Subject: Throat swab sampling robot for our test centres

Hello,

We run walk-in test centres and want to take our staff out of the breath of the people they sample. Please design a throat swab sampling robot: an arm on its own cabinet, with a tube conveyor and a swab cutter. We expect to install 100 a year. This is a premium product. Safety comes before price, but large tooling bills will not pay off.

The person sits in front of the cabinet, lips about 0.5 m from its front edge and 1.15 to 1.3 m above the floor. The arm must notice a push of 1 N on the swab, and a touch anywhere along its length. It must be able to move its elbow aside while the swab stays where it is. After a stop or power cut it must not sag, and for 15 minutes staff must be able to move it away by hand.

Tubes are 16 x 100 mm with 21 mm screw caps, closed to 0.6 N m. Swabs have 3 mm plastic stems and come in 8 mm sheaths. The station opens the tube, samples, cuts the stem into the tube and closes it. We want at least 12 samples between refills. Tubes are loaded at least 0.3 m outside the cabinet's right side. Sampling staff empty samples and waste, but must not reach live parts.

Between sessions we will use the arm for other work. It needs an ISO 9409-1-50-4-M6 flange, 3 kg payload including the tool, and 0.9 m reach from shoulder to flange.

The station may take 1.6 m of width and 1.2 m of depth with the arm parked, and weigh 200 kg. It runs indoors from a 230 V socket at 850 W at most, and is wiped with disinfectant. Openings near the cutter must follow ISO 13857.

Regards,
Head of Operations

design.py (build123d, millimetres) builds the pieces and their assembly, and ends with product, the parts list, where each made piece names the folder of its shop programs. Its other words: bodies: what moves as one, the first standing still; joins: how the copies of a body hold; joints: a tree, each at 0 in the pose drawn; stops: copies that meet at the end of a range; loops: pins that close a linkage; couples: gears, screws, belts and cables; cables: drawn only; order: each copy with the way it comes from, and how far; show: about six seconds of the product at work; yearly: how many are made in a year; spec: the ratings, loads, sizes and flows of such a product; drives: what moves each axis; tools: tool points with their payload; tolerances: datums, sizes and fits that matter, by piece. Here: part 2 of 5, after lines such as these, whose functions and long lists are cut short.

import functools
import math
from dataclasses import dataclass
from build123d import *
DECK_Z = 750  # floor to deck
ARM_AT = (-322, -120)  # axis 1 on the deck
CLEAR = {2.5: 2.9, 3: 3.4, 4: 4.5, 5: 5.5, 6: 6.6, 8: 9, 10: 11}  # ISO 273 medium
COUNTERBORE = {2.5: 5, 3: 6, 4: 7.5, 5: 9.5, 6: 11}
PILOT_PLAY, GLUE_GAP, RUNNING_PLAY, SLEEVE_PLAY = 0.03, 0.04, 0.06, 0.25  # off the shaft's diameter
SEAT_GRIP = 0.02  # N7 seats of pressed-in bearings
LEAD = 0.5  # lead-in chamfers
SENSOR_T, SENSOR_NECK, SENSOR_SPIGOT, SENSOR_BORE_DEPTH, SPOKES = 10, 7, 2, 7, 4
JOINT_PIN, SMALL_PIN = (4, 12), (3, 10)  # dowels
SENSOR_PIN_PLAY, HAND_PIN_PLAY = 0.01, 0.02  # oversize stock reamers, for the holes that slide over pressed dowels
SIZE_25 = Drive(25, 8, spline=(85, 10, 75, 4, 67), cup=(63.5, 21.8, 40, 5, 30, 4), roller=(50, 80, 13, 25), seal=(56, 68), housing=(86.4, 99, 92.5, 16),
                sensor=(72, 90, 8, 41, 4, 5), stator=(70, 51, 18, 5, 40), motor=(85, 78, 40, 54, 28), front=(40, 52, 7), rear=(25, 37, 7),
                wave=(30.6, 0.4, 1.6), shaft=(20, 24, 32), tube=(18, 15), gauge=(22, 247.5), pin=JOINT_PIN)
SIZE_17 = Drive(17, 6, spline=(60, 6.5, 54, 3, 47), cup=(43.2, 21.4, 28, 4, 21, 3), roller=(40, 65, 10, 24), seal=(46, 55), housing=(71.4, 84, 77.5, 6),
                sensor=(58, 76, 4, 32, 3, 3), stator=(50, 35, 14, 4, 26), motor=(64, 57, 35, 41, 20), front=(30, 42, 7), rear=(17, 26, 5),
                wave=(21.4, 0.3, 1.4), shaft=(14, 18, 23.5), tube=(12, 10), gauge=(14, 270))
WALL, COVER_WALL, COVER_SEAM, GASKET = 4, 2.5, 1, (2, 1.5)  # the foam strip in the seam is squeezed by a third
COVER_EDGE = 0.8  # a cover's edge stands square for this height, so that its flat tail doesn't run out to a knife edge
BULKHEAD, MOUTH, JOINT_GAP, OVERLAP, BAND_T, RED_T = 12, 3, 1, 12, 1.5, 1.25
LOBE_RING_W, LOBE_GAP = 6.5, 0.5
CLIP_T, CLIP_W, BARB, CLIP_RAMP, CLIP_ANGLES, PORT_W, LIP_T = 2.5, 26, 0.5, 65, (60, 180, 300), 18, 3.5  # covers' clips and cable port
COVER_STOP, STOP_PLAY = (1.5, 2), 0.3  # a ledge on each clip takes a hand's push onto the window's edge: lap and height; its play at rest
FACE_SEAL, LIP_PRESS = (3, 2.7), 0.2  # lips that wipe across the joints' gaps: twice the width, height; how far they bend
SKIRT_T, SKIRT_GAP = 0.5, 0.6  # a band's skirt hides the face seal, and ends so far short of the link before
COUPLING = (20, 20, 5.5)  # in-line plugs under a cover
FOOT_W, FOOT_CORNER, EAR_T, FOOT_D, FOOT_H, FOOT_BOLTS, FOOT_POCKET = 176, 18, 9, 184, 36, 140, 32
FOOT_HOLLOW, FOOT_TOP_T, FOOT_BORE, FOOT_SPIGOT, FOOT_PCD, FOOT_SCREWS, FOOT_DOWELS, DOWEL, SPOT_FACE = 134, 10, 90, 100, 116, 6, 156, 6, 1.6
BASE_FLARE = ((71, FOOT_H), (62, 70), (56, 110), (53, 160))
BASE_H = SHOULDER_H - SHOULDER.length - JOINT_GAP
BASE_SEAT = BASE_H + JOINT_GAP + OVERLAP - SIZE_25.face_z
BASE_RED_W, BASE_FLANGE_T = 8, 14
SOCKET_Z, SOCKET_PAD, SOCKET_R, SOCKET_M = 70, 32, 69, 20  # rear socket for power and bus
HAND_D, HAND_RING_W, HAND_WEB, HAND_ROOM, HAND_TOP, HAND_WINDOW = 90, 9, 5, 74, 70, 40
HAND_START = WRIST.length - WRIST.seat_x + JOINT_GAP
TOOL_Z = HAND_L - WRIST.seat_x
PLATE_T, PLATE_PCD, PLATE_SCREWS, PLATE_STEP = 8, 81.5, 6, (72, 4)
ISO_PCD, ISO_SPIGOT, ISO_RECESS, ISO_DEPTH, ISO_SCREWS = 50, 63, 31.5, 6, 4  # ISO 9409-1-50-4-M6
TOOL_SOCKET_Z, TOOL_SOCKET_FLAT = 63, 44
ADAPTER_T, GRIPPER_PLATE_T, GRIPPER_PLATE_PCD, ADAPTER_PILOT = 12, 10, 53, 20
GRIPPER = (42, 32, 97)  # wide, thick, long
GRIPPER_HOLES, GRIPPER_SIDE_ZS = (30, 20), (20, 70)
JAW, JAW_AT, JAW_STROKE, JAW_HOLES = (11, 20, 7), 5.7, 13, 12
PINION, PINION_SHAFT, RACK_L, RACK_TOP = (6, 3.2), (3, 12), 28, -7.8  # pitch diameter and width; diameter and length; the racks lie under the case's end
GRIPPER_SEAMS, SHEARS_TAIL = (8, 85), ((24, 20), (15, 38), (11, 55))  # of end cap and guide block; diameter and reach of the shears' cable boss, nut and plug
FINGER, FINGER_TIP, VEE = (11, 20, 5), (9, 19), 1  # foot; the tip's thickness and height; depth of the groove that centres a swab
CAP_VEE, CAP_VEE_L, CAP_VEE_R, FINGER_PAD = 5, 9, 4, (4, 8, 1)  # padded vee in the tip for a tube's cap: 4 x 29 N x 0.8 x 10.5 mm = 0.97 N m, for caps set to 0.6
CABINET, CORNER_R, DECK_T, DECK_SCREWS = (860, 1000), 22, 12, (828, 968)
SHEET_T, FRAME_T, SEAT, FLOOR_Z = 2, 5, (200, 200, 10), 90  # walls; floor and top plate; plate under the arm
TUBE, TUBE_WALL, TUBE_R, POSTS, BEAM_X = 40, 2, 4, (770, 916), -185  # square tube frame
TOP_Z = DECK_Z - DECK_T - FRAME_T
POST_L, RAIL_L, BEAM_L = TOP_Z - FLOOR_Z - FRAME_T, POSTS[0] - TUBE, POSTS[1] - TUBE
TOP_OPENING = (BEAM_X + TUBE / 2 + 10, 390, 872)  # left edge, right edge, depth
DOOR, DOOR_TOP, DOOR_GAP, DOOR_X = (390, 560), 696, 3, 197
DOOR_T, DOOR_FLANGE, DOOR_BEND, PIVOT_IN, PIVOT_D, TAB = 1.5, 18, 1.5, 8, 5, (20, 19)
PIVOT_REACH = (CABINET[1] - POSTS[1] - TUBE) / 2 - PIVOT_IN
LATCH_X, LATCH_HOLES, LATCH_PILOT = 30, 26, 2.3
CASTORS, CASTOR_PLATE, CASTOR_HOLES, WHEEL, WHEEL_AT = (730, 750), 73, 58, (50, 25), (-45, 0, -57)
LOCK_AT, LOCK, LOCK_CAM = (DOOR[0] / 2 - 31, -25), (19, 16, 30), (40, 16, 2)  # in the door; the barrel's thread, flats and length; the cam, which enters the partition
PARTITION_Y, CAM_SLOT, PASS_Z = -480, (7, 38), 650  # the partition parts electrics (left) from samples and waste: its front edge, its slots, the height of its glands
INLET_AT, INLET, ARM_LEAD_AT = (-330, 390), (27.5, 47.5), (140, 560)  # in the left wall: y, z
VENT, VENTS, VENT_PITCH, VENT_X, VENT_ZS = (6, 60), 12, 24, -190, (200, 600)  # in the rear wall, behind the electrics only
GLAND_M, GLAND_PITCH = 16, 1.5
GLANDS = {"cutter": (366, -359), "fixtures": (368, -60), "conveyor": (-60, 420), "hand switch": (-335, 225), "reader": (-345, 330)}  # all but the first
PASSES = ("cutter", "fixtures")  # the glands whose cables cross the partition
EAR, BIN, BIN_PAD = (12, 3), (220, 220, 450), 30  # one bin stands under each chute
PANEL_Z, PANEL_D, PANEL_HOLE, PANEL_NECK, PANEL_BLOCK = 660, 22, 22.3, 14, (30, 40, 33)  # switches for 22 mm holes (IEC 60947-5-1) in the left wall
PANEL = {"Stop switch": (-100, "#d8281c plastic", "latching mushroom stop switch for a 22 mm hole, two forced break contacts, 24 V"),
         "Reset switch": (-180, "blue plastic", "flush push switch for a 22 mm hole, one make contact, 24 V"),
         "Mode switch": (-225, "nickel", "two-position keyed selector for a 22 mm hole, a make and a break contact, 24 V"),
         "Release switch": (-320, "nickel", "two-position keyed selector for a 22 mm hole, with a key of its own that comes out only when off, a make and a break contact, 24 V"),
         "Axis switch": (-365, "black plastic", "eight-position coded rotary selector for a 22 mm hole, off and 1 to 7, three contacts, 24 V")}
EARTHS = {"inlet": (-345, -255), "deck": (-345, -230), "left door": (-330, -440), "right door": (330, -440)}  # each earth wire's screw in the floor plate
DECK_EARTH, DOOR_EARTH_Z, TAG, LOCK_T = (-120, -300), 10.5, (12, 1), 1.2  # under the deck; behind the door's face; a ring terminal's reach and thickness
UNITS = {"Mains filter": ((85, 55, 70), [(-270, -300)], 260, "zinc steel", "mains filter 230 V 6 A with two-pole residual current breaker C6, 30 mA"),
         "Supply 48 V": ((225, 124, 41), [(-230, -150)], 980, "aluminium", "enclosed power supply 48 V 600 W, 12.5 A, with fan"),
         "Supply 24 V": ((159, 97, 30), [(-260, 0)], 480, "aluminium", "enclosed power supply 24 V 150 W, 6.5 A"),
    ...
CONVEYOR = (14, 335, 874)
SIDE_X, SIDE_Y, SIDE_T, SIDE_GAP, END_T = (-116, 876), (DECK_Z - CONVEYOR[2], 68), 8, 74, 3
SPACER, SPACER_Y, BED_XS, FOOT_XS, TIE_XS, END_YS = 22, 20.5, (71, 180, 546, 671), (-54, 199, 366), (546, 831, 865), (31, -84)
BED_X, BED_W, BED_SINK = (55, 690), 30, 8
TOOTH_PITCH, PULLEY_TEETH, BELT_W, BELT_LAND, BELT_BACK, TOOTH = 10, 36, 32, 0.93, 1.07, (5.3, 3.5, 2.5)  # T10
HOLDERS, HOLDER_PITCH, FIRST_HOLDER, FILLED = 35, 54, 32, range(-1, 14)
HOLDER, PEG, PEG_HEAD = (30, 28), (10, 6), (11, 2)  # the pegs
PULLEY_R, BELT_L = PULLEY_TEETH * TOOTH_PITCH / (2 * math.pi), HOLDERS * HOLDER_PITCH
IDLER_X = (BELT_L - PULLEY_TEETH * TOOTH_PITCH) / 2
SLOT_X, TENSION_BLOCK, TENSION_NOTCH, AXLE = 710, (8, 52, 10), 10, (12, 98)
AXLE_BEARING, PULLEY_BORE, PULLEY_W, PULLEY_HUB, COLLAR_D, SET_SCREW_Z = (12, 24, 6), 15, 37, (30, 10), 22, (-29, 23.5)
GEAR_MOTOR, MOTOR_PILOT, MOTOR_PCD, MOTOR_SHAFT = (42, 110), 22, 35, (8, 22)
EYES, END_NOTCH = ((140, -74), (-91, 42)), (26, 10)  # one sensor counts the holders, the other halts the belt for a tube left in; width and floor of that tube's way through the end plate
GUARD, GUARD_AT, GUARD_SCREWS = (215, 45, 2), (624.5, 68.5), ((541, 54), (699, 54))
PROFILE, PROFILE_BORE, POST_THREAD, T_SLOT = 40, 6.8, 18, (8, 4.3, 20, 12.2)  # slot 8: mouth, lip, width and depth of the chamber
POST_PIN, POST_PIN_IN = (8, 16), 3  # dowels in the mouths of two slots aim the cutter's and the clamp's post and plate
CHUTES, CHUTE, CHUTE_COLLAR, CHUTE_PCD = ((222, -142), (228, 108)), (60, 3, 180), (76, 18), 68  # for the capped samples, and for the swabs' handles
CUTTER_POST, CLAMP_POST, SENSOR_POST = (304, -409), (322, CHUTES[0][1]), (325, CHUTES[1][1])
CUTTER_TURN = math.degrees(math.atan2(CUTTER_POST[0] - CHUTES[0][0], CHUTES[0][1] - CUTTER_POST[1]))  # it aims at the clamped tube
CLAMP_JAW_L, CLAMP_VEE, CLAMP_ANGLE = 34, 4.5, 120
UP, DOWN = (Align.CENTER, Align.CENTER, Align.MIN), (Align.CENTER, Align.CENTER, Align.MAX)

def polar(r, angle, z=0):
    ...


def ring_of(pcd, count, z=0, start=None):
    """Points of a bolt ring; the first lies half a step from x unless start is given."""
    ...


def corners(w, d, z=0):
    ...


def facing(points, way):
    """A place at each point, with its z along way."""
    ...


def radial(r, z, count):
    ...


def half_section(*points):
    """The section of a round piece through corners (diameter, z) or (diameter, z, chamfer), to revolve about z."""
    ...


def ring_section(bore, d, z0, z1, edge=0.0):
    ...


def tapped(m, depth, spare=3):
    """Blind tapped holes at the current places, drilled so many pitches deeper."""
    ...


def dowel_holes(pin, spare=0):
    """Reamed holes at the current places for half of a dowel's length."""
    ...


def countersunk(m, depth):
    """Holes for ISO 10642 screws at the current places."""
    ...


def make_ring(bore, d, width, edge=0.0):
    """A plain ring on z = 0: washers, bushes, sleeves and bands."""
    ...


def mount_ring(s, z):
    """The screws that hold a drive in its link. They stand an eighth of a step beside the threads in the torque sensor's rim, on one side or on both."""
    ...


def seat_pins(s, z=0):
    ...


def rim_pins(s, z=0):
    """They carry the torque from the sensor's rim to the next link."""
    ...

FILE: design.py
# ================================================================ links and covers
def blended(rows, steps=2):
    """Sections along a smooth curve that has the rows as its control points."""
    rows = [[2 * a - b for a, b in zip(rows[0], rows[1])], *rows, [2 * a - b for a, b in zip(rows[-1], rows[-2])]]
    weights = [((1 - t) ** 3, 3 * t ** 3 - 6 * t * t + 4, 3 * (t + t * t - t ** 3) + 1, t ** 3) for t in (k / steps for k in range(steps))]
    return [[sum(w * r[i] for w, r in zip(four, rows[k:k + 4])) / 6 for i in range(7)] for k in range(len(rows) - 3) for four in weights] + [rows[-2]]


def section_points(row, count=20):
    xi, yi, xo, yo, half, widest, full = row
    points = []
    for k in range(count):
        c, s = math.cos(2 * math.pi * k / count), math.sin(2 * math.pi * k / count)
        n = 2 if c > 0 else full
        out = (abs(c) ** n + abs(s) ** n) ** (-1 / n)
        f = (widest - (widest if c > 0 else 100 - widest) * c * out) / 100
        points.append(Vector(xi + (xo - xi) * f, yi + (yo - yi) * f, half * s * out))
    return points


def section_wire(points):
    """Four smooth quarters through the points."""
    n, q = len(points), len(points) // 4
    way = lambda k: ((points[(k + 1) % n] - points[k - 1]) * 8 - points[(k + 2) % n] + points[k - 2]) / 12
    return Wire([Edge.make_spline([points[(k + i) % n] for i in range(q + 1)], [way(k), way((k + q) % n)], parameters=list(range(q + 1)), scale=False) for k in range(0, n, q)])


@functools.cache
def skin(link, wall=0):
    """The link's outer body, or the room that a wall of this thickness leaves inside it."""
    grid = [section_points(row) for row in blended(link.rows)]
    if wall:
        inward = lambda i, k: (grid[i][(k + 1) % len(grid[i])] - grid[i][k - 1]).cross(grid[min(i + 1, len(grid) - 1)][k] - grid[max(i - 1, 0)][k]).normalized()
        sense = math.copysign(wall, -inward(0, 0).X)
        grid = [[p + inward(i, k) * sense for k, p in enumerate(points)] for i, points in enumerate(grid)]
        grid[0], grid[-1] = [Vector(p.X, link.face_y, p.Z) for p in grid[0]], [Vector(link.length, p.Y, p.Z) for p in grid[-1]]
    return Solid.make_loft([section_wire(points) for points in grid])


PITCH_AXIS = Plane((0, 0, 0), x_dir=(1, 0, 0), z_dir=(0, 1, 0))  # z along the link's pitch axis
ROLL_AXIS = Plane((0, 0, 0), x_dir=(0, 1, 0), z_dir=(1, 0, 0))  # z along its roll axis


def turned(plane, *points):
    return plane * Solid.revolve(half_section(*points), 360, Axis.Z)


def through_bore(s):
    """What the rear of a drive passes through, behind its seat."""
    return s.housing[2] - 6


def web_y(link):
    """Underside of the wall below the cover."""
    return link.cover_y - 6 if link.holds_pitch else link.seat_y + link.pitch.face_z


def barrel_x(link):
    """Where the barrel's thick end begins."""
    return link.length - max(link.ring_w + 1, OVERLAP + 9) if link.holds_pitch else link.seat_x - BULKHEAD


@functools.cache
def link_room(link):
    """The cored hollow: all inside the wall, less the web, the bulkheads and the ring that centres the torque sensor.
    The foundry's radii of 3 are left off the inside corners of all castings"""
    lobe = 2 * link.lobe - 2
    with BuildPart() as room:
        add(skin(link, WALL))
        with Locations((0, web_y(link), 0)):
            Box(400, 100, 200, align=(Align.CENTER, Align.MIN, Align.CENTER), mode=Mode.SUBTRACT)
        with Locations((barrel_x(link), 0, 0)):
            Box(100, 200, 200, align=(Align.MIN, Align.CENTER, Align.CENTER), mode=Mode.SUBTRACT)
        top = link.seat_y + BULKHEAD if link.holds_pitch else link.face_y + 3
        add(turned(PITCH_AXIS, (0, link.face_y - 1), (lobe, link.face_y - 1), (lobe, top), (0, top)), mode=Mode.SUBTRACT)
        if not link.holds_pitch:
            d, y = link.pitch.sensor[1] + 9, web_y(link)
            add(turned(PITCH_AXIS, (0, y - 5), (d, y - 5), (d, y + 1), (0, y + 1)), mode=Mode.SUBTRACT)
    return room.part


def lobe_bore(link):
    """The machined steps in the lobe from its face to the cover, as (diameter, y)."""
    s, y, catch = link.pitch, link.face_y, link.catch_y
    if link.holds_pitch:
        bore, under = through_bore(s), min(link.window + 4, through_bore(s))
        return [(s.housing[1], y), (s.housing[1], link.seat_y), (bore, link.seat_y), (bore, link.seat_y + BULKHEAD + 1), (under, link.seat_y + BULKHEAD + 1), (under, catch), (link.window, catch), (link.window, link.cover_y)]
    rim = s.sensor
    return [(rim[1] + 2, y), (rim[1] + 2, y + 4), (rim[1], y + 4), (rim[1], web_y(link)), (rim[0], web_y(link)), (rim[0], catch), (link.window, catch), (link.window, link.cover_y)]


def barrel_bore(link):
    """The machined steps in the barrel from its end inward, as (diameter, x)."""
    s, x, end = link.roll, link.length, barrel_x(link) - 1
    if link.holds_pitch:
        return [(s.sensor[1], x), (s.sensor[1], x - OVERLAP), (s.sensor[0], x - OVERLAP), (s.sensor[0], end)]
    return [(s.housing[1], x), (s.housing[1], link.seat_x), (through_bore(s), link.seat_x), (through_bore(s), end)]


def bore_tool(plane, steps, way):
    """The body of such steps, with a lead-in at the mouth; way is the direction in which they run."""
    (d, z), last = steps[0], steps[-1][1]
    return turned(plane, (0, z - way), (d + 2 * LEAD, z - way), (d + 2 * LEAD, z), (d, z + way * LEAD), *steps[1:], (0, last))


def ring_seat(link):
    """Diameter under the band or red ring."""
    return 2 * (link.radius - (BAND_T if link.holds_pitch else RED_T))


def web_screw(link):
    """Length of the screws into the torque sensor, and the depth of their counterbores."""
    return 10, link.pitch.sensor[4] + 0.5


def link_pins(link):
    """The dowel holes at a link's two joints, as (dowel, places that look out of the holes)."""
    p, r, back = link.pitch, link.roll, Rot(180, 0, 0)
    if link.holds_pitch:
        return (SMALL_PIN, [link.pitch_seat * Pos(at) for at in seat_pins(p)]), (JOINT_PIN, [link.roll_seat * Pos(at) * back for at in rim_pins(r)])
    return (JOINT_PIN, [link.pitch_seat * Pos(at) * back for at in rim_pins(p, p.face_z)]), (SMALL_PIN, [link.roll_seat * Pos(at) for at in seat_pins(r)])


@functools.cache
def make_link(link):
    p, r = link.pitch, link.roll
    with BuildPart() as casting:
        add(skin(link))
        with Locations((0, link.cover_y, 0)):
            Box(400, 100, 200, align=(Align.CENTER, Align.MIN, Align.CENTER), mode=Mode.SUBTRACT)
        add(link_room(link), mode=Mode.SUBTRACT)
        add([bore_tool(PITCH_AXIS, lobe_bore(link), 1), bore_tool(ROLL_AXIS, barrel_bore(link), -1)], mode=Mode.SUBTRACT)
        with BuildSketch(PITCH_AXIS.offset(link.cover_y)):
            with Locations((sum(link.port) / 2, 0)):
                SlotCenterToCenter(link.port[1] - link.port[0], PORT_W)
        extrude(amount=web_y(link) - link.cover_y - 1, mode=Mode.SUBTRACT)
        if link.ring_w:
            x, d = link.length - link.ring_w, ring_seat(link)
            add(turned(ROLL_AXIS, (d, x), (d + 9, x), (d + 9, link.length + 1), (d, link.length + 1)), mode=Mode.SUBTRACT)
        if link.holds_pitch:
            x, d = link.length - face_seal_depth(JOINT_GAP), face_seal_d(r)  # rebate for the roll joint's face seal
            add(turned(ROLL_AXIS, (d, x), (d + 9, x), (d + 9, link.length + 1), (d, link.length + 1)), mode=Mode.SUBTRACT)
            with Locations(*[link.pitch_seat * Pos(at) for at in mount_ring(p, 0)]):
                tapped(3, 8)
            with Locations(*[ROLL_AXIS.location * at for at in radial(ring_seat(link) / 2, link.length - OVERLAP + SENSOR_T / 2, r.screws)]):
                countersunk(r.sensor[4], 8)
        else:
            with Locations(*[PITCH_AXIS.location * Pos(at) for at in ring_of(p.rim_pcd, p.screws, link.cover_y)]):
                CounterBoreHole(CLEAR[p.sensor[4]] / 2, COUNTERBORE[p.sensor[4]] / 2, web_screw(link)[1], link.cover_y - web_y(link))
            with Locations(*[ROLL_AXIS.location * Pos(at) for at in mount_ring(r, link.seat_x)]):
                tapped(3, 8)
        for (pin, places), spare in zip(link_pins(link), (0.5 if link.holds_pitch else 3, 0.5)):  # those in the web go through
            with Locations(*places):
                dowel_holes(pin, spare)
    return casting.part


@functools.cache
def make_cover(link):
    """The dome over a lobe. Three clips catch behind the window's edge on steep ramps, which hold the gasket squeezed and yield to a lever.
    Their ledges stop it on the link; two lips in the cable port keep it from turning."""
    y, d, barb, catch = link.cover_y + COVER_SEAM, link.window - 0.3, link.window + 2 * BARB, link.catch_y - 0.05
    slope, ledge, stop = 1 / math.tan(math.radians(CLIP_RAMP)), link.window + 2 * COVER_STOP[0], link.cover_y + STOP_PLAY
    with BuildPart() as inserts:
        for angle in CLIP_ANGLES:
            span = math.degrees(2 * CLIP_W / d)
            clip = half_section((d - 2 * CLIP_T, y + 40), (d, y + 40), (d, stop + COVER_STOP[1]), (ledge, stop + COVER_STOP[1], LEAD), (ledge, stop), (d, stop),
                                (d, catch + 0.15 * slope), (barb, catch - BARB * slope), (barb, catch - 0.8), (d - 1, catch - 2.7), (d - 2 * CLIP_T, catch - 2.7))
            add(PITCH_AXIS * Solid.revolve(clip.rotate(Axis.Z, angle - span / 2), span, Axis.Z))
        with Locations(*[(sum(link.port) / 2, link.cover_y - 3, side * (PORT_W / 2 - 0.15 - LIP_T / 2)) for side in (-1, 1)]):
            Box(link.port[1] - link.port[0], 43, LIP_T, align=(Align.CENTER, Align.MIN, Align.CENTER))
    above = Pos(0, y, 0) * Solid.make_box(400, 100, 200, Plane((-200, 0, -100)))
    with BuildPart() as cover:
        add(skin(link))
        add(Pos(0, COVER_EDGE, 0) * above, mode=Mode.INTERSECT)
        extrude(cover.faces().filter_by(Plane.XZ).sort_by(Axis.Y)[0], COVER_EDGE)
        add(skin(link, COVER_WALL) - inserts.part, mode=Mode.SUBTRACT)
        add(inserts.part - above)
    return cover.part


@functools.cache
def cover_rim(link):
    """Points round the cover's edge, each with the way inward."""
    rim = section(skin(link), PITCH_AXIS.offset(link.cover_y + COVER_SEAM + COVER_EDGE)).face().outer_wire()
    points = [rim @ (k / 60) - Vector(0, COVER_EDGE, 0) for k in range(60)]
    aside = [(points[(k + 1) % 60] - points[k - 1]).cross(PITCH_AXIS.z_dir).normalized() for k in range(60)]
    return [(p, u * math.copysign(1, -aside[0].dot(points[0]))) for p, u in zip(points, aside)]


def make_gasket(link):
    """Foam strip under the cover's edge; a blade in its seam lifts the cover."""
    outer, inner = [Wire([Edge.make_spline([p + u * inset - Vector(0, COVER_SEAM, 0) for p, u in cover_rim(link)], periodic=True)]) for inset in (0.2, 0.2 + GASKET[0])]
    with BuildPart() as gasket:
        extrude(Face(outer, [inner]), amount=GASKET[1], dir=PITCH_AXIS.z_dir)
    return gasket.part


def make_coupling():
    """The power plugs beside the control plugs; the seam lies where they part."""
    with BuildPart() as coupling:
        Box(*COUPLING, align=UP)
        with Locations((0, 0, COUPLING[2])):
            Box(0.6, COUPLING[1], 1, mode=Mode.SUBTRACT)
            Box(COUPLING[0], 1, 2 * COUPLING[2] - 2, mode=Mode.SUBTRACT)
    return coupling.part


def make_band(link):
    """Rubber band over the radial screws of a roll joint; its skirt covers the face seal and touches nothing."""
    bore, d, w = ring_seat(link) - 0.6, 2 * link.radius, link.ring_w - face_seal_depth(JOINT_GAP)  # 3 % smaller when free; its stretch is drawn as 0.3 of squeeze
    skirt, tip = d - 2 * SKIRT_T, link.ring_w + JOINT_GAP - SKIRT_GAP
    with BuildPart() as band:
        revolve(half_section((bore, 0), (d, 0), (d, tip), (skirt, tip), (skirt, w), (bore, w)), Axis.Z)
    return band.part


def make_trim_ring(d, width):
    return make_ring(d - 2 * RED_T + GLUE_GAP, d, width)


def face_seal_d(s):
    return s.housing[1] + 0.5


def face_seal_depth(gap):
    return FACE_SEAL[1] - gap - LIP_PRESS


def make_lobe_ring(link):
    """Closes the gap between the two lobes of a pitch joint; the face seal lies in its rebate."""
    bore, d, rebate, floor = link.pitch.housing[1] + 0.1, 2 * link.lobe, face_seal_d(link.pitch) + FACE_SEAL[0], LOBE_RING_W - face_seal_depth(LOBE_GAP)
    with BuildPart() as ring:
        revolve(half_section((bore, 0), (d, 0), (d, LOBE_RING_W), (rebate, LOBE_RING_W, 0.3), (rebate, floor), (bore, floor)), Axis.Z)
    return ring.part


# ================================================================ base
def foot_body():
    with BuildPart() as foot:
        with BuildSketch():
            RectangleRounded(FOOT_W, FOOT_W, FOOT_CORNER)
        with BuildSketch(Plane.XY.offset(EAR_T)):
            RectangleRounded(FOOT_W - 1, FOOT_W - 1, FOOT_CORNER - 0.5)
        loft()
        Cone(FOOT_D / 2, BASE_FLARE[0][0], FOOT_H, align=UP)
        for z, grow in ((EAR_T, 0), (FOOT_H, 1)):  # pockets for the bolts
            pocket = Pos(BASE_FLARE[0][0] + 42, 0, z) * Face.make_rect(80 + 2 * grow, FOOT_POCKET + 2 * grow)
            sections = [*sections, pocket.fillet_2d(10 + grow, pocket.vertices())] if grow else [pocket.fillet_2d(10, pocket.vertices())]
        with PolarLocations(0, 4, 45):
            add(Solid.make_loft([face.outer_wire() for face in sections]), mode=Mode.SUBTRACT)
    return foot.part


def make_foot():
    under = FOOT_H - FOOT_TOP_T
    with BuildPart() as foot:
        add(foot_body())
        revolve(half_section((0, FOOT_H), (FOOT_SPIGOT - PILOT_PLAY, FOOT_H), (FOOT_SPIGOT - PILOT_PLAY, FOOT_H + 3), (0, FOOT_H + 3)), Axis.Z)
        revolve(half_section((0, 0), (FOOT_HOLLOW, 0), (FOOT_HOLLOW - 2, under), (FOOT_BORE, under), (FOOT_BORE, FOOT_H + 3), (0, FOOT_H + 3)), Axis.Z, mode=Mode.SUBTRACT)
        with Locations(*corners(FOOT_BOLTS, FOOT_BOLTS, EAR_T)):
            Hole(CLEAR[8] / 2, EAR_T)
            Hole(8, SPOT_FACE)
        with Locations(*facing(ring_of(FOOT_PCD, FOOT_SCREWS, under), (0, 0, -1))):
            CounterBoreHole(CLEAR[5] / 2, 5, SPOT_FACE, FOOT_TOP_T)
        with Locations(*facing(ring_of(FOOT_DOWELS, 2, 0, 0), (0, 0, -1))):
            Hole(DOWEL / 2, 9)
        with Locations((FOOT_PCD / 2, 0, FOOT_H)):  # clocks the base
            Hole(JOINT_PIN[0] / 2, FOOT_TOP_T)
    return foot.part


def base_body():
    top = BASE_FLARE[-1]
    with BuildPart() as body:
        with BuildSketch(Plane.XZ):
            with BuildLine():
                Spline(*BASE_FLARE, tangents=((-0.32, 1), (0, 1)))
                Polyline(top, (top[0], BASE_H), (0, BASE_H), (0, FOOT_H), BASE_FLARE[0])
            make_face()
        revolve(axis=Axis.Z)
        with Locations(Plane((0, SOCKET_R, SOCKET_Z), z_dir=(0, -1, 0))):  # pad for the socket
            Cone(SOCKET_PAD / 2, SOCKET_PAD / 2 + 2, 20, align=UP)
    return body.part


def base_room():
    low, high = FOOT_H + BASE_FLANGE_T, BASE_SEAT - BULKHEAD
    with BuildPart() as room:
        with BuildSketch(Plane.XZ):
            with BuildLine():
                side = Spline((62, low), (57.5, 70), (53, 96), (50, high))
                Polyline(side @ 1, (0, high), (0, low), side @ 0)
            make_face()
            fillet(vertices().filter_by(lambda v: v.X > 1), 3)
        revolve(axis=Axis.Z)
    return room.part


def base_bore():
    return [(SIZE_25.housing[1], BASE_H), (SIZE_25.housing[1], BASE_SEAT), (through_bore(SIZE_25), BASE_SEAT), (through_bore(SIZE_25), BASE_SEAT - BULKHEAD - 1)]


def make_base():
    d = 2 * (BASE_FLARE[-1][0] - RED_T)
    with BuildPart() as base:
        add(base_body())
        add(base_room(), mode=Mode.SUBTRACT)
        add([bore_tool(Plane.XY, base_bore(), -1), bore_tool(Plane.XY, [(FOOT_SPIGOT, FOOT_H), (FOOT_SPIGOT, FOOT_H + BASE_FLANGE_T + 1)], 1)], mode=Mode.SUBTRACT)
        revolve(ring_section(d, d + 9, BASE_H - BASE_RED_W, BASE_H), Axis.Z, mode=Mode.SUBTRACT)
        with Locations(*mount_ring(SIZE_25, BASE_SEAT)):
            tapped(3, 8)
        with Locations(*facing(ring_of(FOOT_PCD, FOOT_SCREWS, FOOT_H), (0, 0, -1))):
            tapped(5, 9)
        with Locations(*seat_pins(SIZE_25, BASE_SEAT)):
            dowel_holes(SMALL_PIN, 0.5)
        with Locations(*facing([(FOOT_PCD / 2, 0, FOOT_H)], (0, 0, -1))):
            dowel_holes(JOINT_PIN)
        with Locations(Plane((0, SOCKET_R, SOCKET_Z), z_dir=(0, 1, 0))):
            Hole(SOCKET_M / 2, 20)
    return base.part


def make_socket(thread, depth, flange, nose, nose_l):
    """A panel socket that screws into a wall; its flange bears on z = 0."""
    with BuildPart() as socket:
        with BuildSketch():
            RegularPolygon(flange / 2, 6, major_radius=False)
        extrude(amount=3)
        Cylinder(thread / 2, depth, align=DOWN)
        Cylinder(nose / 2, 3 + nose_l, align=UP)
    return socket.part


def make_plug(nose, nose_l, d, length, angled=0):
    """Its coupling nut screws onto the socket's nose; an angled plug sends its cable along x."""
    with BuildPart() as plug:
        revolve(half_section((nose, 0), (d, 0, LEAD), (d, nose_l + 2), (d - 2, nose_l + 2), (d - 2, length, 1.5), (0, length), (0, nose_l), (nose, nose_l)), Axis.Z)
        if angled:
            with Locations(Plane((0, 0, length - d / 2), z_dir=(1, 0, 0))):
                Cone(d / 2 - 1.5, d / 2 - 3, angled, align=UP)
    return plug.part


# ================================================================ hand
def make_hand_body():
    s = SIZE_17
    step, top, seal, floor = HAND_D - 2 * RED_T, s.face_z + HAND_WEB, face_seal_d(s), HAND_START + face_seal_depth(JOINT_GAP)
    with BuildPart() as body:
        revolve(half_section((s.sensor[1], HAND_START, LEAD), (seal, HAND_START, 0.3), (seal, floor), (step, floor), (step, HAND_START + HAND_RING_W), (HAND_D, HAND_START + HAND_RING_W), (HAND_D, HAND_TOP, 0.3),
                             (HAND_ROOM, HAND_TOP, LEAD), (HAND_ROOM, top), (HAND_WINDOW, top, LEAD), (HAND_WINDOW, s.face_z + 2), (s.sensor[0], s.face_z + 2), (s.sensor[0], s.face_z), (s.sensor[1], s.face_z)), Axis.Z)
        with Locations(*ring_of(s.rim_pcd, s.screws, top)):
            Hole(CLEAR[3] / 2, HAND_WEB)
        with Locations(*rim_pins(s, top)):
            Hole((JOINT_PIN[0] + HAND_PIN_PLAY) / 2, HAND_WEB)
        with Locations(*ring_of(PLATE_PCD, PLATE_SCREWS, HAND_TOP, 0)):
            tapped(3, 7)
        with Locations(Plane((0, -HAND_D / 2, TOOL_SOCKET_Z), z_dir=(0, -1, 0))):
            CounterBoreHole(4, 6.25, HAND_D / 2 - TOOL_SOCKET_FLAT, 10)  # M8 x 1 for the tool socket
    return body.part


def make_tool_flange():
    """Its face is ISO 9409-1-50-4-M6."""
    top, step, spigot = HAND_TOP + PLATE_T, PLATE_STEP[0], HAND_ROOM - PILOT_PLAY
    with BuildPart() as flange:
        revolve(half_section((0, HAND_TOP - 1.5), (spigot, HAND_TOP - 1.5, LEAD), (spigot, HAND_TOP), (HAND_D, HAND_TOP, 0.3), (HAND_D, top, 1.5), (step, top), (step, top + PLATE_STEP[1], LEAD),
                             (ISO_SPIGOT - PILOT_PLAY, top + PLATE_STEP[1]), (ISO_SPIGOT - PILOT_PLAY, TOOL_Z, LEAD), (ISO_RECESS, TOOL_Z, LEAD), (ISO_RECESS, TOOL_Z - ISO_DEPTH), (0, TOOL_Z - ISO_DEPTH)), Axis.Z)
        with Locations(*ring_of(PLATE_PCD, PLATE_SCREWS, top, 0)):
            CounterBoreHole(CLEAR[3] / 2, COUNTERBORE[3] / 2, 3.5, PLATE_T)
        with Locations(*ring_of(ISO_PCD, ISO_SCREWS, TOOL_Z)):
            tapped(6, 12)
        with Locations((ISO_PCD / 2, 0, TOOL_Z)):
            Hole(DOWEL / 2, 7)
    return flange.part


def make_adapter():
    with BuildPart() as adapter:
        revolve(half_section((0, -4), (ISO_RECESS - PILOT_PLAY, -4, LEAD), (ISO_RECESS - PILOT_PLAY, 0), (ISO_SPIGOT, 0, LEAD), (ISO_SPIGOT, ADAPTER_T, LEAD),
                             (ADAPTER_PILOT, ADAPTER_T, LEAD), (ADAPTER_PILOT, ADAPTER_T - 3), (0, ADAPTER_T - 3)), Axis.Z)
        with Locations(*ring_of(ISO_PCD, ISO_SCREWS, ADAPTER_T)):
            CounterBoreHole(CLEAR[6] / 2, COUNTERBORE[6] / 2, 6.5, ADAPTER_T)
        with Locations(*ring_of(GRIPPER_PLATE_PCD, 2, ADAPTER_T, 90)):
            Hole(2, ADAPTER_T)
        with Locations((ISO_PCD / 2, 0, ADAPTER_T)):
            Hole(DOWEL / 2, ADAPTER_T)
    return adapter.part


def make_gripper_plate():
    with BuildPart() as plate:
        revolve(half_section((0, -2), (ADAPTER_PILOT - PILOT_PLAY, -2, LEAD), (ADAPTER_PILOT - PILOT_PLAY, 0), (ISO_SPIGOT, 0, LEAD), (ISO_SPIGOT, GRIPPER_PLATE_T, 1), (0, GRIPPER_PLATE_T)), Axis.Z)
        with Locations(*ring_of(GRIPPER_PLATE_PCD, 2, GRIPPER_PLATE_T, 90)):
            CounterBoreHole(CLEAR[4] / 2, COUNTERBORE[4] / 2, 4.5, GRIPPER_PLATE_T)
        with Locations(*facing(corners(*GRIPPER_HOLES), (0, 0, -1))):
            CounterBoreHole(CLEAR[3] / 2, COUNTERBORE[3] / 2, 3.5, GRIPPER_PLATE_T)
    return plate.part


def gripper_side_holes():
    return [p + Vector(0, GRIPPER[1] / 2, 0) for p in (Vector(x, 0, z) for x in (-GRIPPER_HOLES[0] / 2, GRIPPER_HOLES[0] / 2) for z in GRIPPER_SIDE_ZS)]


def make_gripper_body(tail=()):
    """Electric parallel gripper: motor, brake, racks and board are in the case; the jaws run along x in a T slot."""
    w, t, length = GRIPPER
    with BuildPart() as body:
        Box(w, t, length, align=UP)
        chamfer(body.edges().filter_by(Axis.Z), 1.5)
        for d, reach in tail:
            Cylinder(d / 2, reach, align=DOWN)
        with BuildSketch(*[Plane.XY.offset(z) for z in GRIPPER_SEAMS]):
            Rectangle(w + 2, t + 2)
            Rectangle(w - 1, t - 1, mode=Mode.SUBTRACT)
        extrude(amount=0.6, mode=Mode.SUBTRACT)
        with Locations((0, 0, length)):
            Box(w, 8.1, 3, align=DOWN, mode=Mode.SUBTRACT)
        with Locations((0, 0, length - 3)):
            Box(w, 14.1, 4.1, align=DOWN, mode=Mode.SUBTRACT)
            Box(w, PINION[0] + 6.2, 8.2, align=DOWN, mode=Mode.SUBTRACT)
        with Locations((0, 0, length + RACK_TOP - PINION[1])):
            Hole(PINION_SHAFT[0] / 2 + 0.03, PINION_SHAFT[1] + 0.1)
        with Locations(*facing(corners(*GRIPPER_HOLES), (0, 0, -1)), *facing(gripper_side_holes(), (0, 1, 0))):
            Hole(1.5, 7)
    return body.part


def make_gripper_pinion():
    """On the gear motor's shaft, between the two racks."""
    with BuildPart() as pinion:
        with Locations((0, 0, RACK_TOP)):
            Cylinder(PINION[0] / 2, PINION[1], align=DOWN)
            Cylinder(PINION_SHAFT[0] / 2, PINION[1] + PINION_SHAFT[1], align=DOWN)
    return pinion.part


def make_gripper_jaw():
    with BuildPart() as jaw:
        with Locations((0, 0, 0.1)):
            Box(JAW[0], JAW[1], JAW[2] - 0.1, align=UP)
            Box(JAW[0], 8, 4, align=DOWN)
        with Locations((0, 0, -3.05)):
            Box(JAW[0], 14, 4, align=DOWN)
        with Locations((JAW[0] / 2, PINION[0] / 2 + 0.05, RACK_TOP)):  # its rack
            Box(RACK_L, 2.9, PINION[1], align=(Align.MAX, Align.MIN, Align.MAX))
            Box(JAW[0], 2.9, 1, align=(Align.MAX, Align.MIN, Align.MIN))
        with Locations(*ring_of(JAW_HOLES, 2, JAW[2], 90)):
            Hole(1.25, 6)
    return jaw.part


def make_finger():
    """The gripping face looks along -x: a groove at its root holds a swab, a vee at its tip a cap."""
    (thick, h), x, half = FINGER_TIP, -FINGER[0] / 2, CAP_VEE * math.tan(math.radians(CLAMP_ANGLE / 2))
    with BuildPart() as finger:
        Box(*FINGER, align=UP)
        with Locations((x, 0, 0)):
            Box(thick, FINGER[1], h, align=(Align.MIN, Align.CENTER, Align.MIN))
            Box(VEE * math.sqrt(2), VEE * math.sqrt(2), h, rotation=(0, 0, 45), align=UP, mode=Mode.SUBTRACT)
        with BuildSketch(Plane.XY.offset(h)):
            Polygon((x, -half), (x + CAP_VEE, 0), (x, half), align=None)
            fillet(vertices().sort_by(Axis.X)[-1], CAP_VEE_R)
        extrude(amount=-CAP_VEE_L, mode=Mode.SUBTRACT)
        with Locations(*ring_of(JAW_HOLES, 2, h, 90)):
            CounterBoreHole(CLEAR[2.5] / 2, COUNTERBORE[2.5] / 2, h - FINGER[2], h)
    return finger.part


def make_tool_converter():
    with BuildPart() as module:
        Box(10, 26, 10, align=UP)
        chamfer(module.edges().filter_by(Axis.Z), 1)
    return module.part


# ================================================================ cabinet
def foot_bolts(z=0):
    return [Vector(*ARM_AT, z) + p for p in corners(FOOT_BOLTS, FOOT_BOLTS)]


def post_screws(at, turn=0, wide=True):
    """Over the bores of a profile post."""
    return [Vector(*at) + polar(r, 90 + turn) for r in ((-PROFILE / 2, PROFILE / 2) if wide else (0,))]


def post_pins(at, turn=0, wide=True):
    reach = PROFILE / (1 if wide else 2) - POST_PIN_IN
    return [Vector(*at) + polar(r, 90 * wide + turn) for r in (-reach, reach)]


def deck_post_pins():
    return post_pins(CUTTER_POST, CUTTER_TURN) + post_pins(CLAMP_POST, wide=False)


def deck_post_screws():
    return post_screws(CUTTER_POST, CUTTER_TURN) + post_screws(CLAMP_POST, wide=False) + post_screws(SENSOR_POST)


def conveyor_feet():
    return [Vector(CONVEYOR[0] + x, CONVEYOR[1]) for x in FOOT_XS]


def collar_screws(places=CHUTES):
    """Both behind the chute, so that the collar's front can close."""
    return [Vector(*at) + p for at in places for p in ring_of(CHUTE_PCD, 4)[:2]]


def unit_ears(size):
    return [Vector(side * (size[0] + EAR[0]) / 2, 0) for side in (-1, 1)]


def inside_walls():
    return RectangleRounded(CABINET[0] - 2 * SHEET_T, CABINET[1] - 2 * SHEET_T, CORNER_R - SHEET_T)

def make_deck():
    with BuildPart() as deck:
        with BuildSketch():
            RectangleRounded(*CABINET, CORNER_R)
            with Locations(*CHUTES):
                Circle(CHUTE[0] / 2 + 0.3, mode=Mode.SUBTRACT)
        extrude(amount=DECK_T)
        with Locations((0, 0, DECK_T)):
            with Locations(*corners(*DECK_SCREWS)):
                countersunk(5, DECK_T)
            for d, places in ((CLEAR[8], foot_bolts() + deck_post_screws()), (CLEAR[5], conveyor_feet()), (CLEAR[4], collar_screws()), (GLAND_M, GLANDS.values()),
                              (POST_PIN[0], deck_post_pins()), (DOWEL + 0.02, [Vector(*ARM_AT) + p for p in ring_of(FOOT_DOWELS, 2, 0, 0)])):
                with Locations(*places):
                    Hole(d / 2, DECK_T)
        with Locations(*facing([DECK_EARTH], (0, 0, -1))):
            tapped(5, 7.5)
    return deck.part


def make_floor_plate():
    with BuildPart() as plate:
        with BuildSketch():
            inside_walls()
            with Locations(*EARTHS.values(), *[at + p for at in corners(*CASTORS) for p in corners(CASTOR_HOLES, CASTOR_HOLES)]):
                Circle(2.5, mode=Mode.SUBTRACT)
            with Locations(*[Vector(*at) + p for size, places, *_ in UNITS.values() for at in places for p in unit_ears(size)]):
                Circle(2, mode=Mode.SUBTRACT)
        extrude(amount=FRAME_T)
    return plate.part


def make_top_plate():
    left, right, depth = TOP_OPENING
    with BuildPart() as plate:
        with BuildSketch():
            inside_walls()
            with Locations(((left + right) / 2, 0)):
                RectangleRounded(right - left, depth, 10, mode=Mode.SUBTRACT)
            for d, places in ((5, corners(*DECK_SCREWS)), (12, foot_bolts()), (GLAND_M + 4, [at for at in GLANDS.values() if at[0] < left])):
                with Locations(*places):
                    Circle(d / 2, mode=Mode.SUBTRACT)
        extrude(amount=FRAME_T)
    return plate.part


def make_arm_seat():
    """Backing plate that takes the arm's four bolts."""
    with BuildPart() as seat:
        with BuildSketch():
            RectangleRounded(*SEAT[:2], 10)
            with Locations(*corners(FOOT_BOLTS, FOOT_BOLTS)):
                Circle(4, mode=Mode.SUBTRACT)
        extrude(amount=SEAT[2])
    return seat.part


def make_frame_tube(length):
    with BuildPart() as tube:
        with BuildSketch():
            RectangleRounded(TUBE, TUBE, TUBE_R)
            RectangleRounded(TUBE - 2 * TUBE_WALL, TUBE - 2 * TUBE_WALL, TUBE_R - TUBE_WALL, mode=Mode.SUBTRACT)
        extrude(amount=length / 2, both=True)
        with Locations(Plane((0, -TUBE / 2, length / 2 - 60), z_dir=(0, -1, 0))):
            Hole(2, TUBE_WALL)  # vent for welding
    return tube.part


def latch_screws():
    return [Vector(0, -TUBE / 2, side * LATCH_X + k * LATCH_HOLES / 2) for side in (-1, 1) for k in (-1, 1)]


def make_door_rail():
    with BuildPart() as rail:
        add(make_frame_tube(RAIL_L))
        with Locations(*facing(latch_screws(), (0, -1, 0))):
            Hole(LATCH_PILOT / 2, TUBE_WALL)
    return rail.part


def wall_body(side):
    """The front (-1) or rear (1) half of the wall round the frame."""
    with BuildPart() as wall:
        with BuildSketch():
            RectangleRounded(*CABINET, CORNER_R)
            RectangleRounded(CABINET[0] - 2 * SHEET_T, CABINET[1] - 2 * SHEET_T, CORNER_R - SHEET_T, mode=Mode.SUBTRACT)
            with Locations((0, -side * CABINET[1] / 2)):
                Rectangle(*[CABINET[1]] * 2, mode=Mode.SUBTRACT)
        extrude(amount=DECK_Z - DECK_T - FLOOR_Z)
    return wall.part


def door_opening():
    """Width, height, and the height of its middle above the wall's foot."""
    return 2 * (DOOR_X + DOOR_GAP) + DOOR[0], DOOR[1] + 2 * DOOR_GAP, DOOR_TOP - DOOR[1] / 2 - FLOOR_Z


def vent_places():
    return [(VENT_X + (k - (VENTS - 1) / 2) * VENT_PITCH, z - FLOOR_Z) for k in range(VENTS) for z in VENT_ZS]


def make_front_wall():
    w, h, z = door_opening()
    with BuildPart() as wall:
        add(wall_body(-1))
        with BuildSketch(Plane.XZ.offset(CABINET[1] / 2)):
            with Locations((0, z)):
                RectangleRounded(w, h, 2)
        extrude(amount=-SHEET_T, mode=Mode.SUBTRACT)
        with BuildSketch(Plane.YZ.offset(-CABINET[0] / 2)):
            with Locations((INLET_AT[0], INLET_AT[1] - FLOOR_Z)):
                Rectangle(*INLET)
            with Locations(*[(y, PANEL_Z - FLOOR_Z) for y, *_ in PANEL.values()]):
                Circle(PANEL_HOLE / 2)
        extrude(amount=SHEET_T, mode=Mode.SUBTRACT)
    return wall.part


def make_rear_wall():
    with BuildPart() as wall:
        add(wall_body(1))
        with BuildSketch(Plane.XZ.offset(-CABINET[1] / 2)):
            with Locations(*vent_places()):
                SlotOverall(VENT[1], VENT[0], rotation=90)
        extrude(amount=SHEET_T, mode=Mode.SUBTRACT)
        with Locations(Plane((-CABINET[0] / 2, ARM_LEAD_AT[0], ARM_LEAD_AT[1] - FLOOR_Z), z_dir=(-1, 0, 0))):
            Hole(GLAND_M / 2 + 0.1, SHEET_T)
    return wall.part


def make_partition():
    """Its x is the cabinet's y, its y the height. It is notched for the two rails, and reaches through the top plate to the deck."""
    wall, floor, rail, top = CABINET[1] / 2 - SHEET_T, FLOOR_Z + FRAME_T, TOP_Z - TUBE, DECK_Z - DECK_T - 0.5
    inner, outer, sill, middle = TOP_OPENING[2] / 2 - 1, (POSTS[1] + TUBE) / 2 + 1, DOOR_TOP - DOOR[1] - DOOR_GAP - 2, DOOR_TOP - DOOR[1] / 2
    with BuildPart() as partition:
        with BuildSketch():
            Polygon((-wall, floor), (wall, floor), (wall, TOP_Z), (outer, TOP_Z), (outer, rail), (inner, rail), (inner, top), (-inner, top), (-inner, rail),
                    (PARTITION_Y, rail), (PARTITION_Y, sill), (-wall, sill), align=None)
            with Locations(*[(LOCK[2] - CABINET[1] / 2 - 0.3, middle + side * (LOCK_AT[1] - LOCK_CAM[1] / 2)) for side in (-1, 1)]):
                RectangleRounded(*CAM_SLOT, 1, align=(Align.MIN, Align.CENTER), mode=Mode.SUBTRACT)
            with Locations(*[(GLANDS[name][1], PASS_Z) for name in PASSES]):
                Circle(GLAND_M / 2 + 0.1, mode=Mode.SUBTRACT)
        extrude(amount=SHEET_T)
    return partition.part


def lock_outline(play=0.0):
    with BuildSketch() as outline:
        Circle((LOCK[0] + play) / 2)
        Rectangle(2 * LOCK[0], LOCK[1] + play, mode=Mode.INTERSECT)
    return outline.sketch


def make_door():
    """A pan with its face on z = 0; it turns on two pivots at its -x edge, and serves both sides."""
    corner = DOOR_BEND + DOOR_T
    with BuildPart() as door:
        for plane, across, length in ((Plane.XZ, *DOOR), (Plane.YZ, *DOOR[::-1])):
            with BuildSketch(plane):
                with Locations((0, DOOR_FLANGE)):
                    RectangleRounded(across, 2 * DOOR_FLANGE, corner)
                    RectangleRounded(across - 2 * DOOR_T, 2 * (DOOR_FLANGE - DOOR_T), DOOR_BEND, mode=Mode.SUBTRACT)
                    Rectangle(across, DOOR_FLANGE, align=(Align.CENTER, Align.MIN), mode=Mode.SUBTRACT)
            extrude(amount=length / 2 - corner, both=True)
        with Locations(Plane((PIVOT_IN - DOOR[0] / 2, 0, PIVOT_IN), z_dir=(0, 1, 0))):
            Cylinder(PIVOT_D / 2 + 0.1, DOOR[1], mode=Mode.SUBTRACT)
        with Locations(Plane((-DOOR[0] / 2, 0, DOOR_EARTH_Z), z_dir=(-1, 0, 0))):  # for the earth stud
            Hole(2.5, DOOR_T)
        extrude(Pos(*LOCK_AT) * lock_outline(0.2), DOOR_T, mode=Mode.SUBTRACT)
    return door.part


def make_lock_barrel():
    """Its head bears on z = 0."""
    with BuildPart() as barrel:
        extrude(lock_outline(), -LOCK[2])
        revolve(half_section((0, 0), (23, 0), (23, 2.5, 1), (0, 2.5)), Axis.Z)
        Hole(6.55)
    return barrel.part


def make_lock_plug():
    with BuildPart() as plug, Locations((0, 0, 2.5)):
        Cylinder(6.5, LOCK[2] + 2.7, align=DOWN)
        Box(2.3, 7.8, 16, align=DOWN, mode=Mode.SUBTRACT)
    return plug.part


def make_lock_cam():
    """With the head of its screw."""
    length, w, t = LOCK_CAM
    with BuildPart() as cam:
        with BuildSketch(Plane.XY.offset(-LOCK[2] - 0.2)):
            Rectangle(length, w, align=(Align.MIN, Align.CENTER))
            fillet(vertices().group_by(Axis.X)[-1], 3)
            Circle(w / 2)
        extrude(amount=-t)
        with BuildSketch(Plane.XY.offset(-LOCK[2] - 0.2)):
            RegularPolygon(4, 6, major_radius=False)
        extrude(amount=-t - 3.5)
    return cam.part


def make_panel_barrel():
    """Its bezel bears on z = 0."""
    with BuildPart() as barrel:
        revolve(half_section((0, -PANEL_NECK), (PANEL_D, -PANEL_NECK, LEAD), (PANEL_D, 0), (29.5, 0), (29.5, 11, 1), (22.7, 11), (22.7, 5), (0, 5)), Axis.Z)
    return barrel.part


def make_panel_head(mushroom=False, key=False, knob=False):
    with BuildPart() as head:
        revolve(half_section((0, 5), (22.5, 5), *([(22.5, 20), (40, 20, 1), (40, 39, 5), (0, 39)] if mushroom else [(22.5, 11, LEAD), (0, 11)])), Axis.Z)
        if key:
            with BuildSketch(Plane.YZ), Locations((0, 25)):
                SlotOverall(34, 20, rotation=90)
            extrude(amount=1, both=True)
        if knob:
            with BuildSketch(Plane.XY.offset(11)):
                SlotOverall(21, 6, rotation=90)
            extrude(amount=14)
    return head.part


def make_panel_contacts():
    with BuildPart() as block, Locations((0, 0, -PANEL_NECK)):
        Box(*PANEL_BLOCK, align=DOWN)
    return block.part


def make_pivot_tab():
    with BuildPart() as tab:
        with BuildSketch():
            with Locations((0, PIVOT_REACH)):
                Rectangle(*TAB, align=(Align.CENTER, Align.MAX))
            fillet(vertices().group_by(Axis.Y)[0], 4)
            Circle(2, mode=Mode.SUBTRACT)
        extrude(amount=FRAME_T)
    return tab.part


def make_shoulder_screw(d, length, thread_l, head, head_h):
    """The underside of its head is z = 0; its thread is one size under the shoulder."""
    m, tip = d - 1, -length - thread_l
    with BuildPart() as screw:
        revolve(half_section((0, tip), (m, tip, 0.4), (m, -length), (d, -length), (d, 0), (head, 0), (head, head_h, 0.4), (0, head_h)), Axis.Z)
        with BuildSketch(Plane.XY.offset(head_h)):
            RegularPolygon(d / 4, 6, major_radius=False)
        extrude(amount=-0.4 * d, mode=Mode.SUBTRACT)
    return screw.part


def make_tapping_screw():  # ISO 7049 ST2.9 x 9.5
    with BuildPart() as screw:
        revolve(half_section((0, -9.5), (0.6, -9.5), (2.9, -7.2), (2.9, 0), (5.5, 0), (5.5, 2.4, 1), (0, 2.4)), Axis.Z)
        with Locations((0, 0, 2.4)), PolarLocations(0, 2, angular_range=180):
            Box(3, 0.6, 1.4, align=DOWN, mode=Mode.SUBTRACT)
    return screw.part


def make_earth_stud():  # self-clinching stud M5 x 10; its head lies flush in the sheet
    with BuildPart() as stud:
        revolve(half_section((0, 0), (5, 0), (5, 10, 0.6), (0, 10)), Axis.Z)
    return stud.part


def make_nut(m, flats, height):
    with BuildPart() as nut:
        with BuildSketch():
            RegularPolygon(flats / 2, 6, major_radius=False)
        extrude(amount=height)
        revolve(half_section((m, 0), (flats, 0), (1.2 * flats, 0.06 * flats), (1.2 * flats, height - 0.06 * flats), (flats, height), (m, height)), Axis.Z, mode=Mode.INTERSECT)
    return nut.part


def make_door_latch():
    """Its magnet, on a plunger along y, meets the door; a push lets the door spring open."""
    with BuildPart() as latch:
        Box(LATCH_HOLES + 8, 16, 3, align=UP)
        Box(16, TUBE, 13, align=UP)
        with Locations(Plane((0, 0, 7), z_dir=(0, 1, 0))):
            Cylinder(5, (CABINET[1] - POSTS[1]) / 2 - DOOR_T, align=UP)
        with Locations(*ring_of(LATCH_HOLES, 2, 3, 0)):
            Hole(CLEAR[3] / 2, 3)
    return latch.part


def make_castor_body():
    """Levelling castor with its foot wound down to the floor; its plate's top is z = 0."""
    with BuildPart() as castor:
        with BuildSketch():
            RectangleRounded(CASTOR_PLATE, CASTOR_PLATE, 6)
            with Locations(*corners(CASTOR_HOLES, CASTOR_HOLES)):
                Circle(CLEAR[5] / 2, mode=Mode.SUBTRACT)
        extrude(amount=-5)
        revolve(half_section((0, -5), (60, -5), (60, -17, 2), (0, -17)), Axis.Z)
        with BuildSketch(Plane.XZ):
            Polygon((-30, -17), (-58, -52), (-52, -68), (-18, -68), (-14, -44), (28, -44), (28, -17), align=None)
        extrude(amount=WHEEL[1] / 2 + 5, both=True)
        with Locations(Plane(WHEEL_AT, z_dir=(0, 1, 0))):
            Cylinder(WHEEL[0] / 2 + 2, WHEEL[1] + 1, mode=Mode.SUBTRACT)
            Cylinder(4, WHEEL[1] + 14)
        add(Pos(8, 0) * turned(Plane.XY, (0, -44), (12, -44), (12, -50), (38, -50, 1), (38, -60, 1), (12, -60), (12, -72), (44, -76), (46, -FLOOR_Z, 1), (0, -FLOOR_Z)))
    return castor.part


def make_castor_wheel():
    with BuildPart() as wheel:
        revolve(ring_section(8.2, WHEEL[0], -WHEEL[1] / 2, WHEEL[1] / 2, 1.5), Axis.Z)
    return wheel.part


def make_unit(name):
    """A cased electric unit with two ears; its terminals lie in a row on top."""
    w, d, h = size = UNITS[name][0]
    with BuildPart() as unit:
        Box(w, d, h - 6, align=UP)
        chamfer(edges().filter_by(Axis.Z), 2)
        Box(w - 6, 14, h, align=UP)
        Box(w + 2 * EAR[0], 20, EAR[1], align=UP)
        with Locations(*unit_ears(size)):
            Cylinder(CLEAR[4] / 2, EAR[1], align=UP, mode=Mode.SUBTRACT)
    return unit.part


def make_waste_bin():
    with BuildPart() as bucket:
        for wall, mode in ((0, Mode.ADD), (2, Mode.SUBTRACT)):
            for z, less in ((wall, 15 + wall), (BIN[2], wall)):
                with BuildSketch(Plane.XY.offset(z)):
                    RectangleRounded(BIN[0] - 2 * less, BIN[1] - 2 * less, 40 - less)
            loft(mode=mode)
    return bucket.part


def make_box_pad():
    with BuildPart() as pad:
        with BuildSketch():
            RectangleRounded(BIN[0] - 36, BIN[1] - 36, 22)
        extrude(amount=BIN_PAD)
    return pad.part


def make_mains_inlet():
    """IEC 60320 C14 with switch and fuse; its flange bears on z = 0."""
    with BuildPart() as inlet:
        Box(INLET[0] + 3.5, INLET[1] + 4, 3, align=UP)
        Box(INLET[0] - 0.2, INLET[1] - 0.2, 24, align=DOWN)
        with BuildSketch(Plane.XZ):  # two sprung barbs
            Polygon((INLET[0] / 2 - 1, -SHEET_T), (INLET[0] / 2 - 1, -10), (INLET[0] / 2 + 0.5, -SHEET_T), align=None)
            mirror(about=Plane.YZ)
        extrude(amount=5, both=True)
        with Locations((0, 14, 3)):
            Box(20, 13, 3, align=UP)
        with Locations((0, -13.5, 3)):
            Box(24, 16, 17, align=DOWN, mode=Mode.SUBTRACT)
    return inlet.part


def make_mains_plug():
    with BuildPart() as plug:
        Box(24, 16, 17, align=DOWN)
        Box(28, 20, 22, align=UP)
        Cone(7, 5, 36, align=UP)
    return plug.part


def make_cable_gland():
    with BuildPart() as gland:
        with BuildSketch():
            RegularPolygon(9.5, 6, major_radius=False)
        extrude(amount=4)
        revolve(half_section((0, -10), (GLAND_M, -10, LEAD), (GLAND_M, 4), (19, 4), (19, 15, 3), (0, 15)), Axis.Z)
        Hole(5)
    return gland.part


# ================================================================ tube conveyor
def on_belt(s, h=0):
    """The point s along the belt from the top of the driven pulley and h outside the pitch line, and the outward angle there."""
    s, turn = s % BELT_L, math.pi * PULLEY_R
    back = s >= IDLER_X + turn
    s -= back * (IDLER_X + turn)
    angle = 90 - 180 * back - math.degrees(max(s - IDLER_X, 0) / PULLEY_R)
    return Vector(IDLER_X - min(s, IDLER_X) if back else min(s, IDLER_X), 0) + polar(PULLEY_R + h, angle), angle


def holder_place(k):
    at, angle = on_belt(FIRST_HOLDER + k * HOLDER_PITCH, BELT_BACK)
    return Location(Plane(at, z_dir=polar(1, angle)))


def spacer_places():
    return [Vector(x, SPACER_Y) for x in BED_XS] + [Vector(x, SIDE_Y[0] + SPACER / 2) for x in FOOT_XS + TIE_XS]


def make_side_plate(front):
    with BuildPart() as plate:
        with BuildSketch():
            with Locations((SIDE_X[0], SIDE_Y[0])):
                Rectangle(SIDE_X[1] - SIDE_X[0], SIDE_Y[1] - SIDE_Y[0], align=Align.MIN)
            with Locations((SIDE_X[1], 0)):  # slot for the idler's axle, notch for the tension block
                SlotOverall(2 * (SIDE_X[1] - SLOT_X), AXLE[0] + 0.3, mode=Mode.SUBTRACT)
                Rectangle(2 * TENSION_NOTCH, TENSION_BLOCK[1] + 0.6, mode=Mode.SUBTRACT)
            Circle((AXLE_BEARING[1] - SEAT_GRIP if front else MOTOR_PILOT) / 2, mode=Mode.SUBTRACT)
            with Locations(*spacer_places()):
                Circle(CLEAR[5] / 2, mode=Mode.SUBTRACT)
            with Locations(*(GUARD_SCREWS if front else EYES)):
                Circle(2 if front else 6, mode=Mode.SUBTRACT)  # M4, or M12 x 1 for the sensors
        extrude(amount=SIDE_T)
        with Locations(*facing([(SIDE_X[0], y, SIDE_T / 2) for y in END_YS], (-1, 0, 0))):
            tapped(4, 11)
        if not front:
            with Locations(*ring_of(MOTOR_PCD, 4, SIDE_T)):
                countersunk(4, SIDE_T)
    return plate.part


def end_screws():
    return [Vector(side * (SIDE_GAP + SIDE_T) / 2, y) for side in (-1, 1) for y in END_YS]


def make_end_plate():
    with BuildPart() as plate:
        with BuildSketch():
            with Locations((0, sum(SIDE_Y) / 2)):
                Rectangle(SIDE_GAP + 2 * SIDE_T + 2, SIDE_Y[1] - SIDE_Y[0])
            with Locations((0, SIDE_Y[1])):
                SlotOverall(2 * (SIDE_Y[1] - END_NOTCH[1]), END_NOTCH[0], rotation=90, mode=Mode.SUBTRACT)
            with Locations(*end_screws()):
                Circle(CLEAR[4] / 2, mode=Mode.SUBTRACT)
        extrude(amount=END_T)
    return plate.part


def make_guard():
    with BuildPart() as guard:
        with BuildSketch():
            RectangleRounded(*GUARD[:2], 7)
            with Locations(*[Vector(*p) - Vector(*GUARD_AT) for p in GUARD_SCREWS]):
                Circle(CLEAR[4] / 2, mode=Mode.SUBTRACT)
        extrude(amount=GUARD[2])
    return guard.part


def make_spacer():
    with BuildPart() as spacer:
        Box(SPACER, SPACER, SIDE_GAP)
        for side in (-1, 1):
            with Locations(Plane((0, 0, side * SIDE_GAP / 2), z_dir=(0, 0, side))):
                tapped(5, 10)
        with Locations(Plane((0, SPACER / 2, 0), z_dir=(0, 1, 0))):
            Hole(2.5, SPACER)
    return spacer.part


def make_belt_bed():
    with BuildPart() as bed:
        with Locations((sum(BED_X) / 2, 0)):
            Box(BED_X[1] - BED_X[0], BED_W, SPACER, align=UP)
        with Locations(*[(x, 0, SPACER) for x in BED_XS]):
            CounterBoreHole(CLEAR[5] / 2, COUNTERBORE[5] / 2, BED_SINK, SPACER)
    return bed.part


def make_belt():
    """T10, with a mushroom peg welded to its back for each holder."""
    base, tip, h = TOOTH
    shank, neck = PEG[0] - 0.1, PEG[1] - PEG_HEAD[1] + 0.05
    peg = turned(Plane.XY, (0, -1), (shank, -1), (shank, neck), (PEG_HEAD[0], neck), (PEG_HEAD[0], neck + 0.4), (PEG[0] - 1, PEG[1] - 0.2), (0, PEG[1] - 0.2))
    teeth = [on_belt((k + 0.5) * TOOTH_PITCH + u, -BELT_LAND - depth)[0] for k in range(BELT_L // TOOTH_PITCH) for u, depth in ((-base / 2, 0), (-tip / 2, h), (tip / 2, h), (base / 2, 0))]
    with BuildPart() as belt:
        with BuildSketch():
            with Locations((IDLER_X / 2, 0)):
                SlotCenterToCenter(IDLER_X, 2 * (PULLEY_R + BELT_BACK))
            add(Face(Wire.make_polygon(teeth[::-1])), mode=Mode.SUBTRACT)
        extrude(amount=BELT_W / 2, both=True)
        with Locations(*[holder_place(k) for k in range(HOLDERS)]):
            add(peg)
    return belt.part


def make_pulley(driven):
    base, tip, h = TOOTH
    r, half, bore = PULLEY_R - BELT_LAND - 0.08, PULLEY_W / 2, PULLEY_BORE if driven else 28
    hub = [(PULLEY_HUB[0], half), (PULLEY_HUB[0], half + PULLEY_HUB[1], LEAD), (bore, half + PULLEY_HUB[1], LEAD)] if driven else [(bore, half)]
    with BuildPart() as pulley:
        revolve(half_section((bore, -half, LEAD), (2 * r + 5, -half), (2 * r + 5, 1.5 - half), (2 * r, 1.5 - half), (2 * r, half - 1.5), (2 * r + 5, half - 1.5), (2 * r + 5, half), *hub), Axis.Z)
        with BuildSketch():
            with PolarLocations(r, PULLEY_TEETH):
                Polygon((0.3, base / 2 + 0.6), (-h - 0.2, tip / 2 + 0.3), (-h - 0.2, -tip / 2 - 0.3), (0.3, -base / 2 - 0.6), align=None)
        extrude(amount=half - 1.5, both=True, mode=Mode.SUBTRACT)
        with Locations(*ring_of(72, 6, half)):
            Hole(13, PULLEY_W)
        if driven:
            with Locations(Plane((PULLEY_HUB[0] / 2, 0, SET_SCREW_Z[1]), z_dir=(1, 0, 0))):
                Hole(2.5, PULLEY_HUB[0] / 2)
    return pulley.part


def make_idler_sleeve():
    """The inner rings of the idler's two bearings, and the sleeve that centres it."""
    gap, half = SIDE_GAP / 2 - 0.2, PULLEY_W / 2
    with BuildPart() as sleeve:
        revolve(half_section((AXLE[0] + 0.1, -gap), (18, -gap), (18, -half), (27.9, -half), (27.9, half), (18, half), (18, gap), (AXLE[0] + 0.1, gap)), Axis.Z)
    return sleeve.part


def jack_zs():
    return [side * (SIDE_GAP + SIDE_T) / 2 for side in (-1, 1)]


def make_idler_axle():
    d, half = AXLE[0], AXLE[1] / 2
    with BuildPart() as axle:
        revolve(half_section((0, -half), (d, -half, LEAD), (d, half, LEAD), (0, half)), Axis.Z)
        with Locations(*facing([(d / 2, 0, z) for z in jack_zs()], (1, 0, 0))):
            Hole(2.5, d)
    return axle.part


def make_tension_block():
    with BuildPart() as block:
        Box(*TENSION_BLOCK)
        with Locations(Plane.YZ):
            Hole(CLEAR[5] / 2)
    return block.part
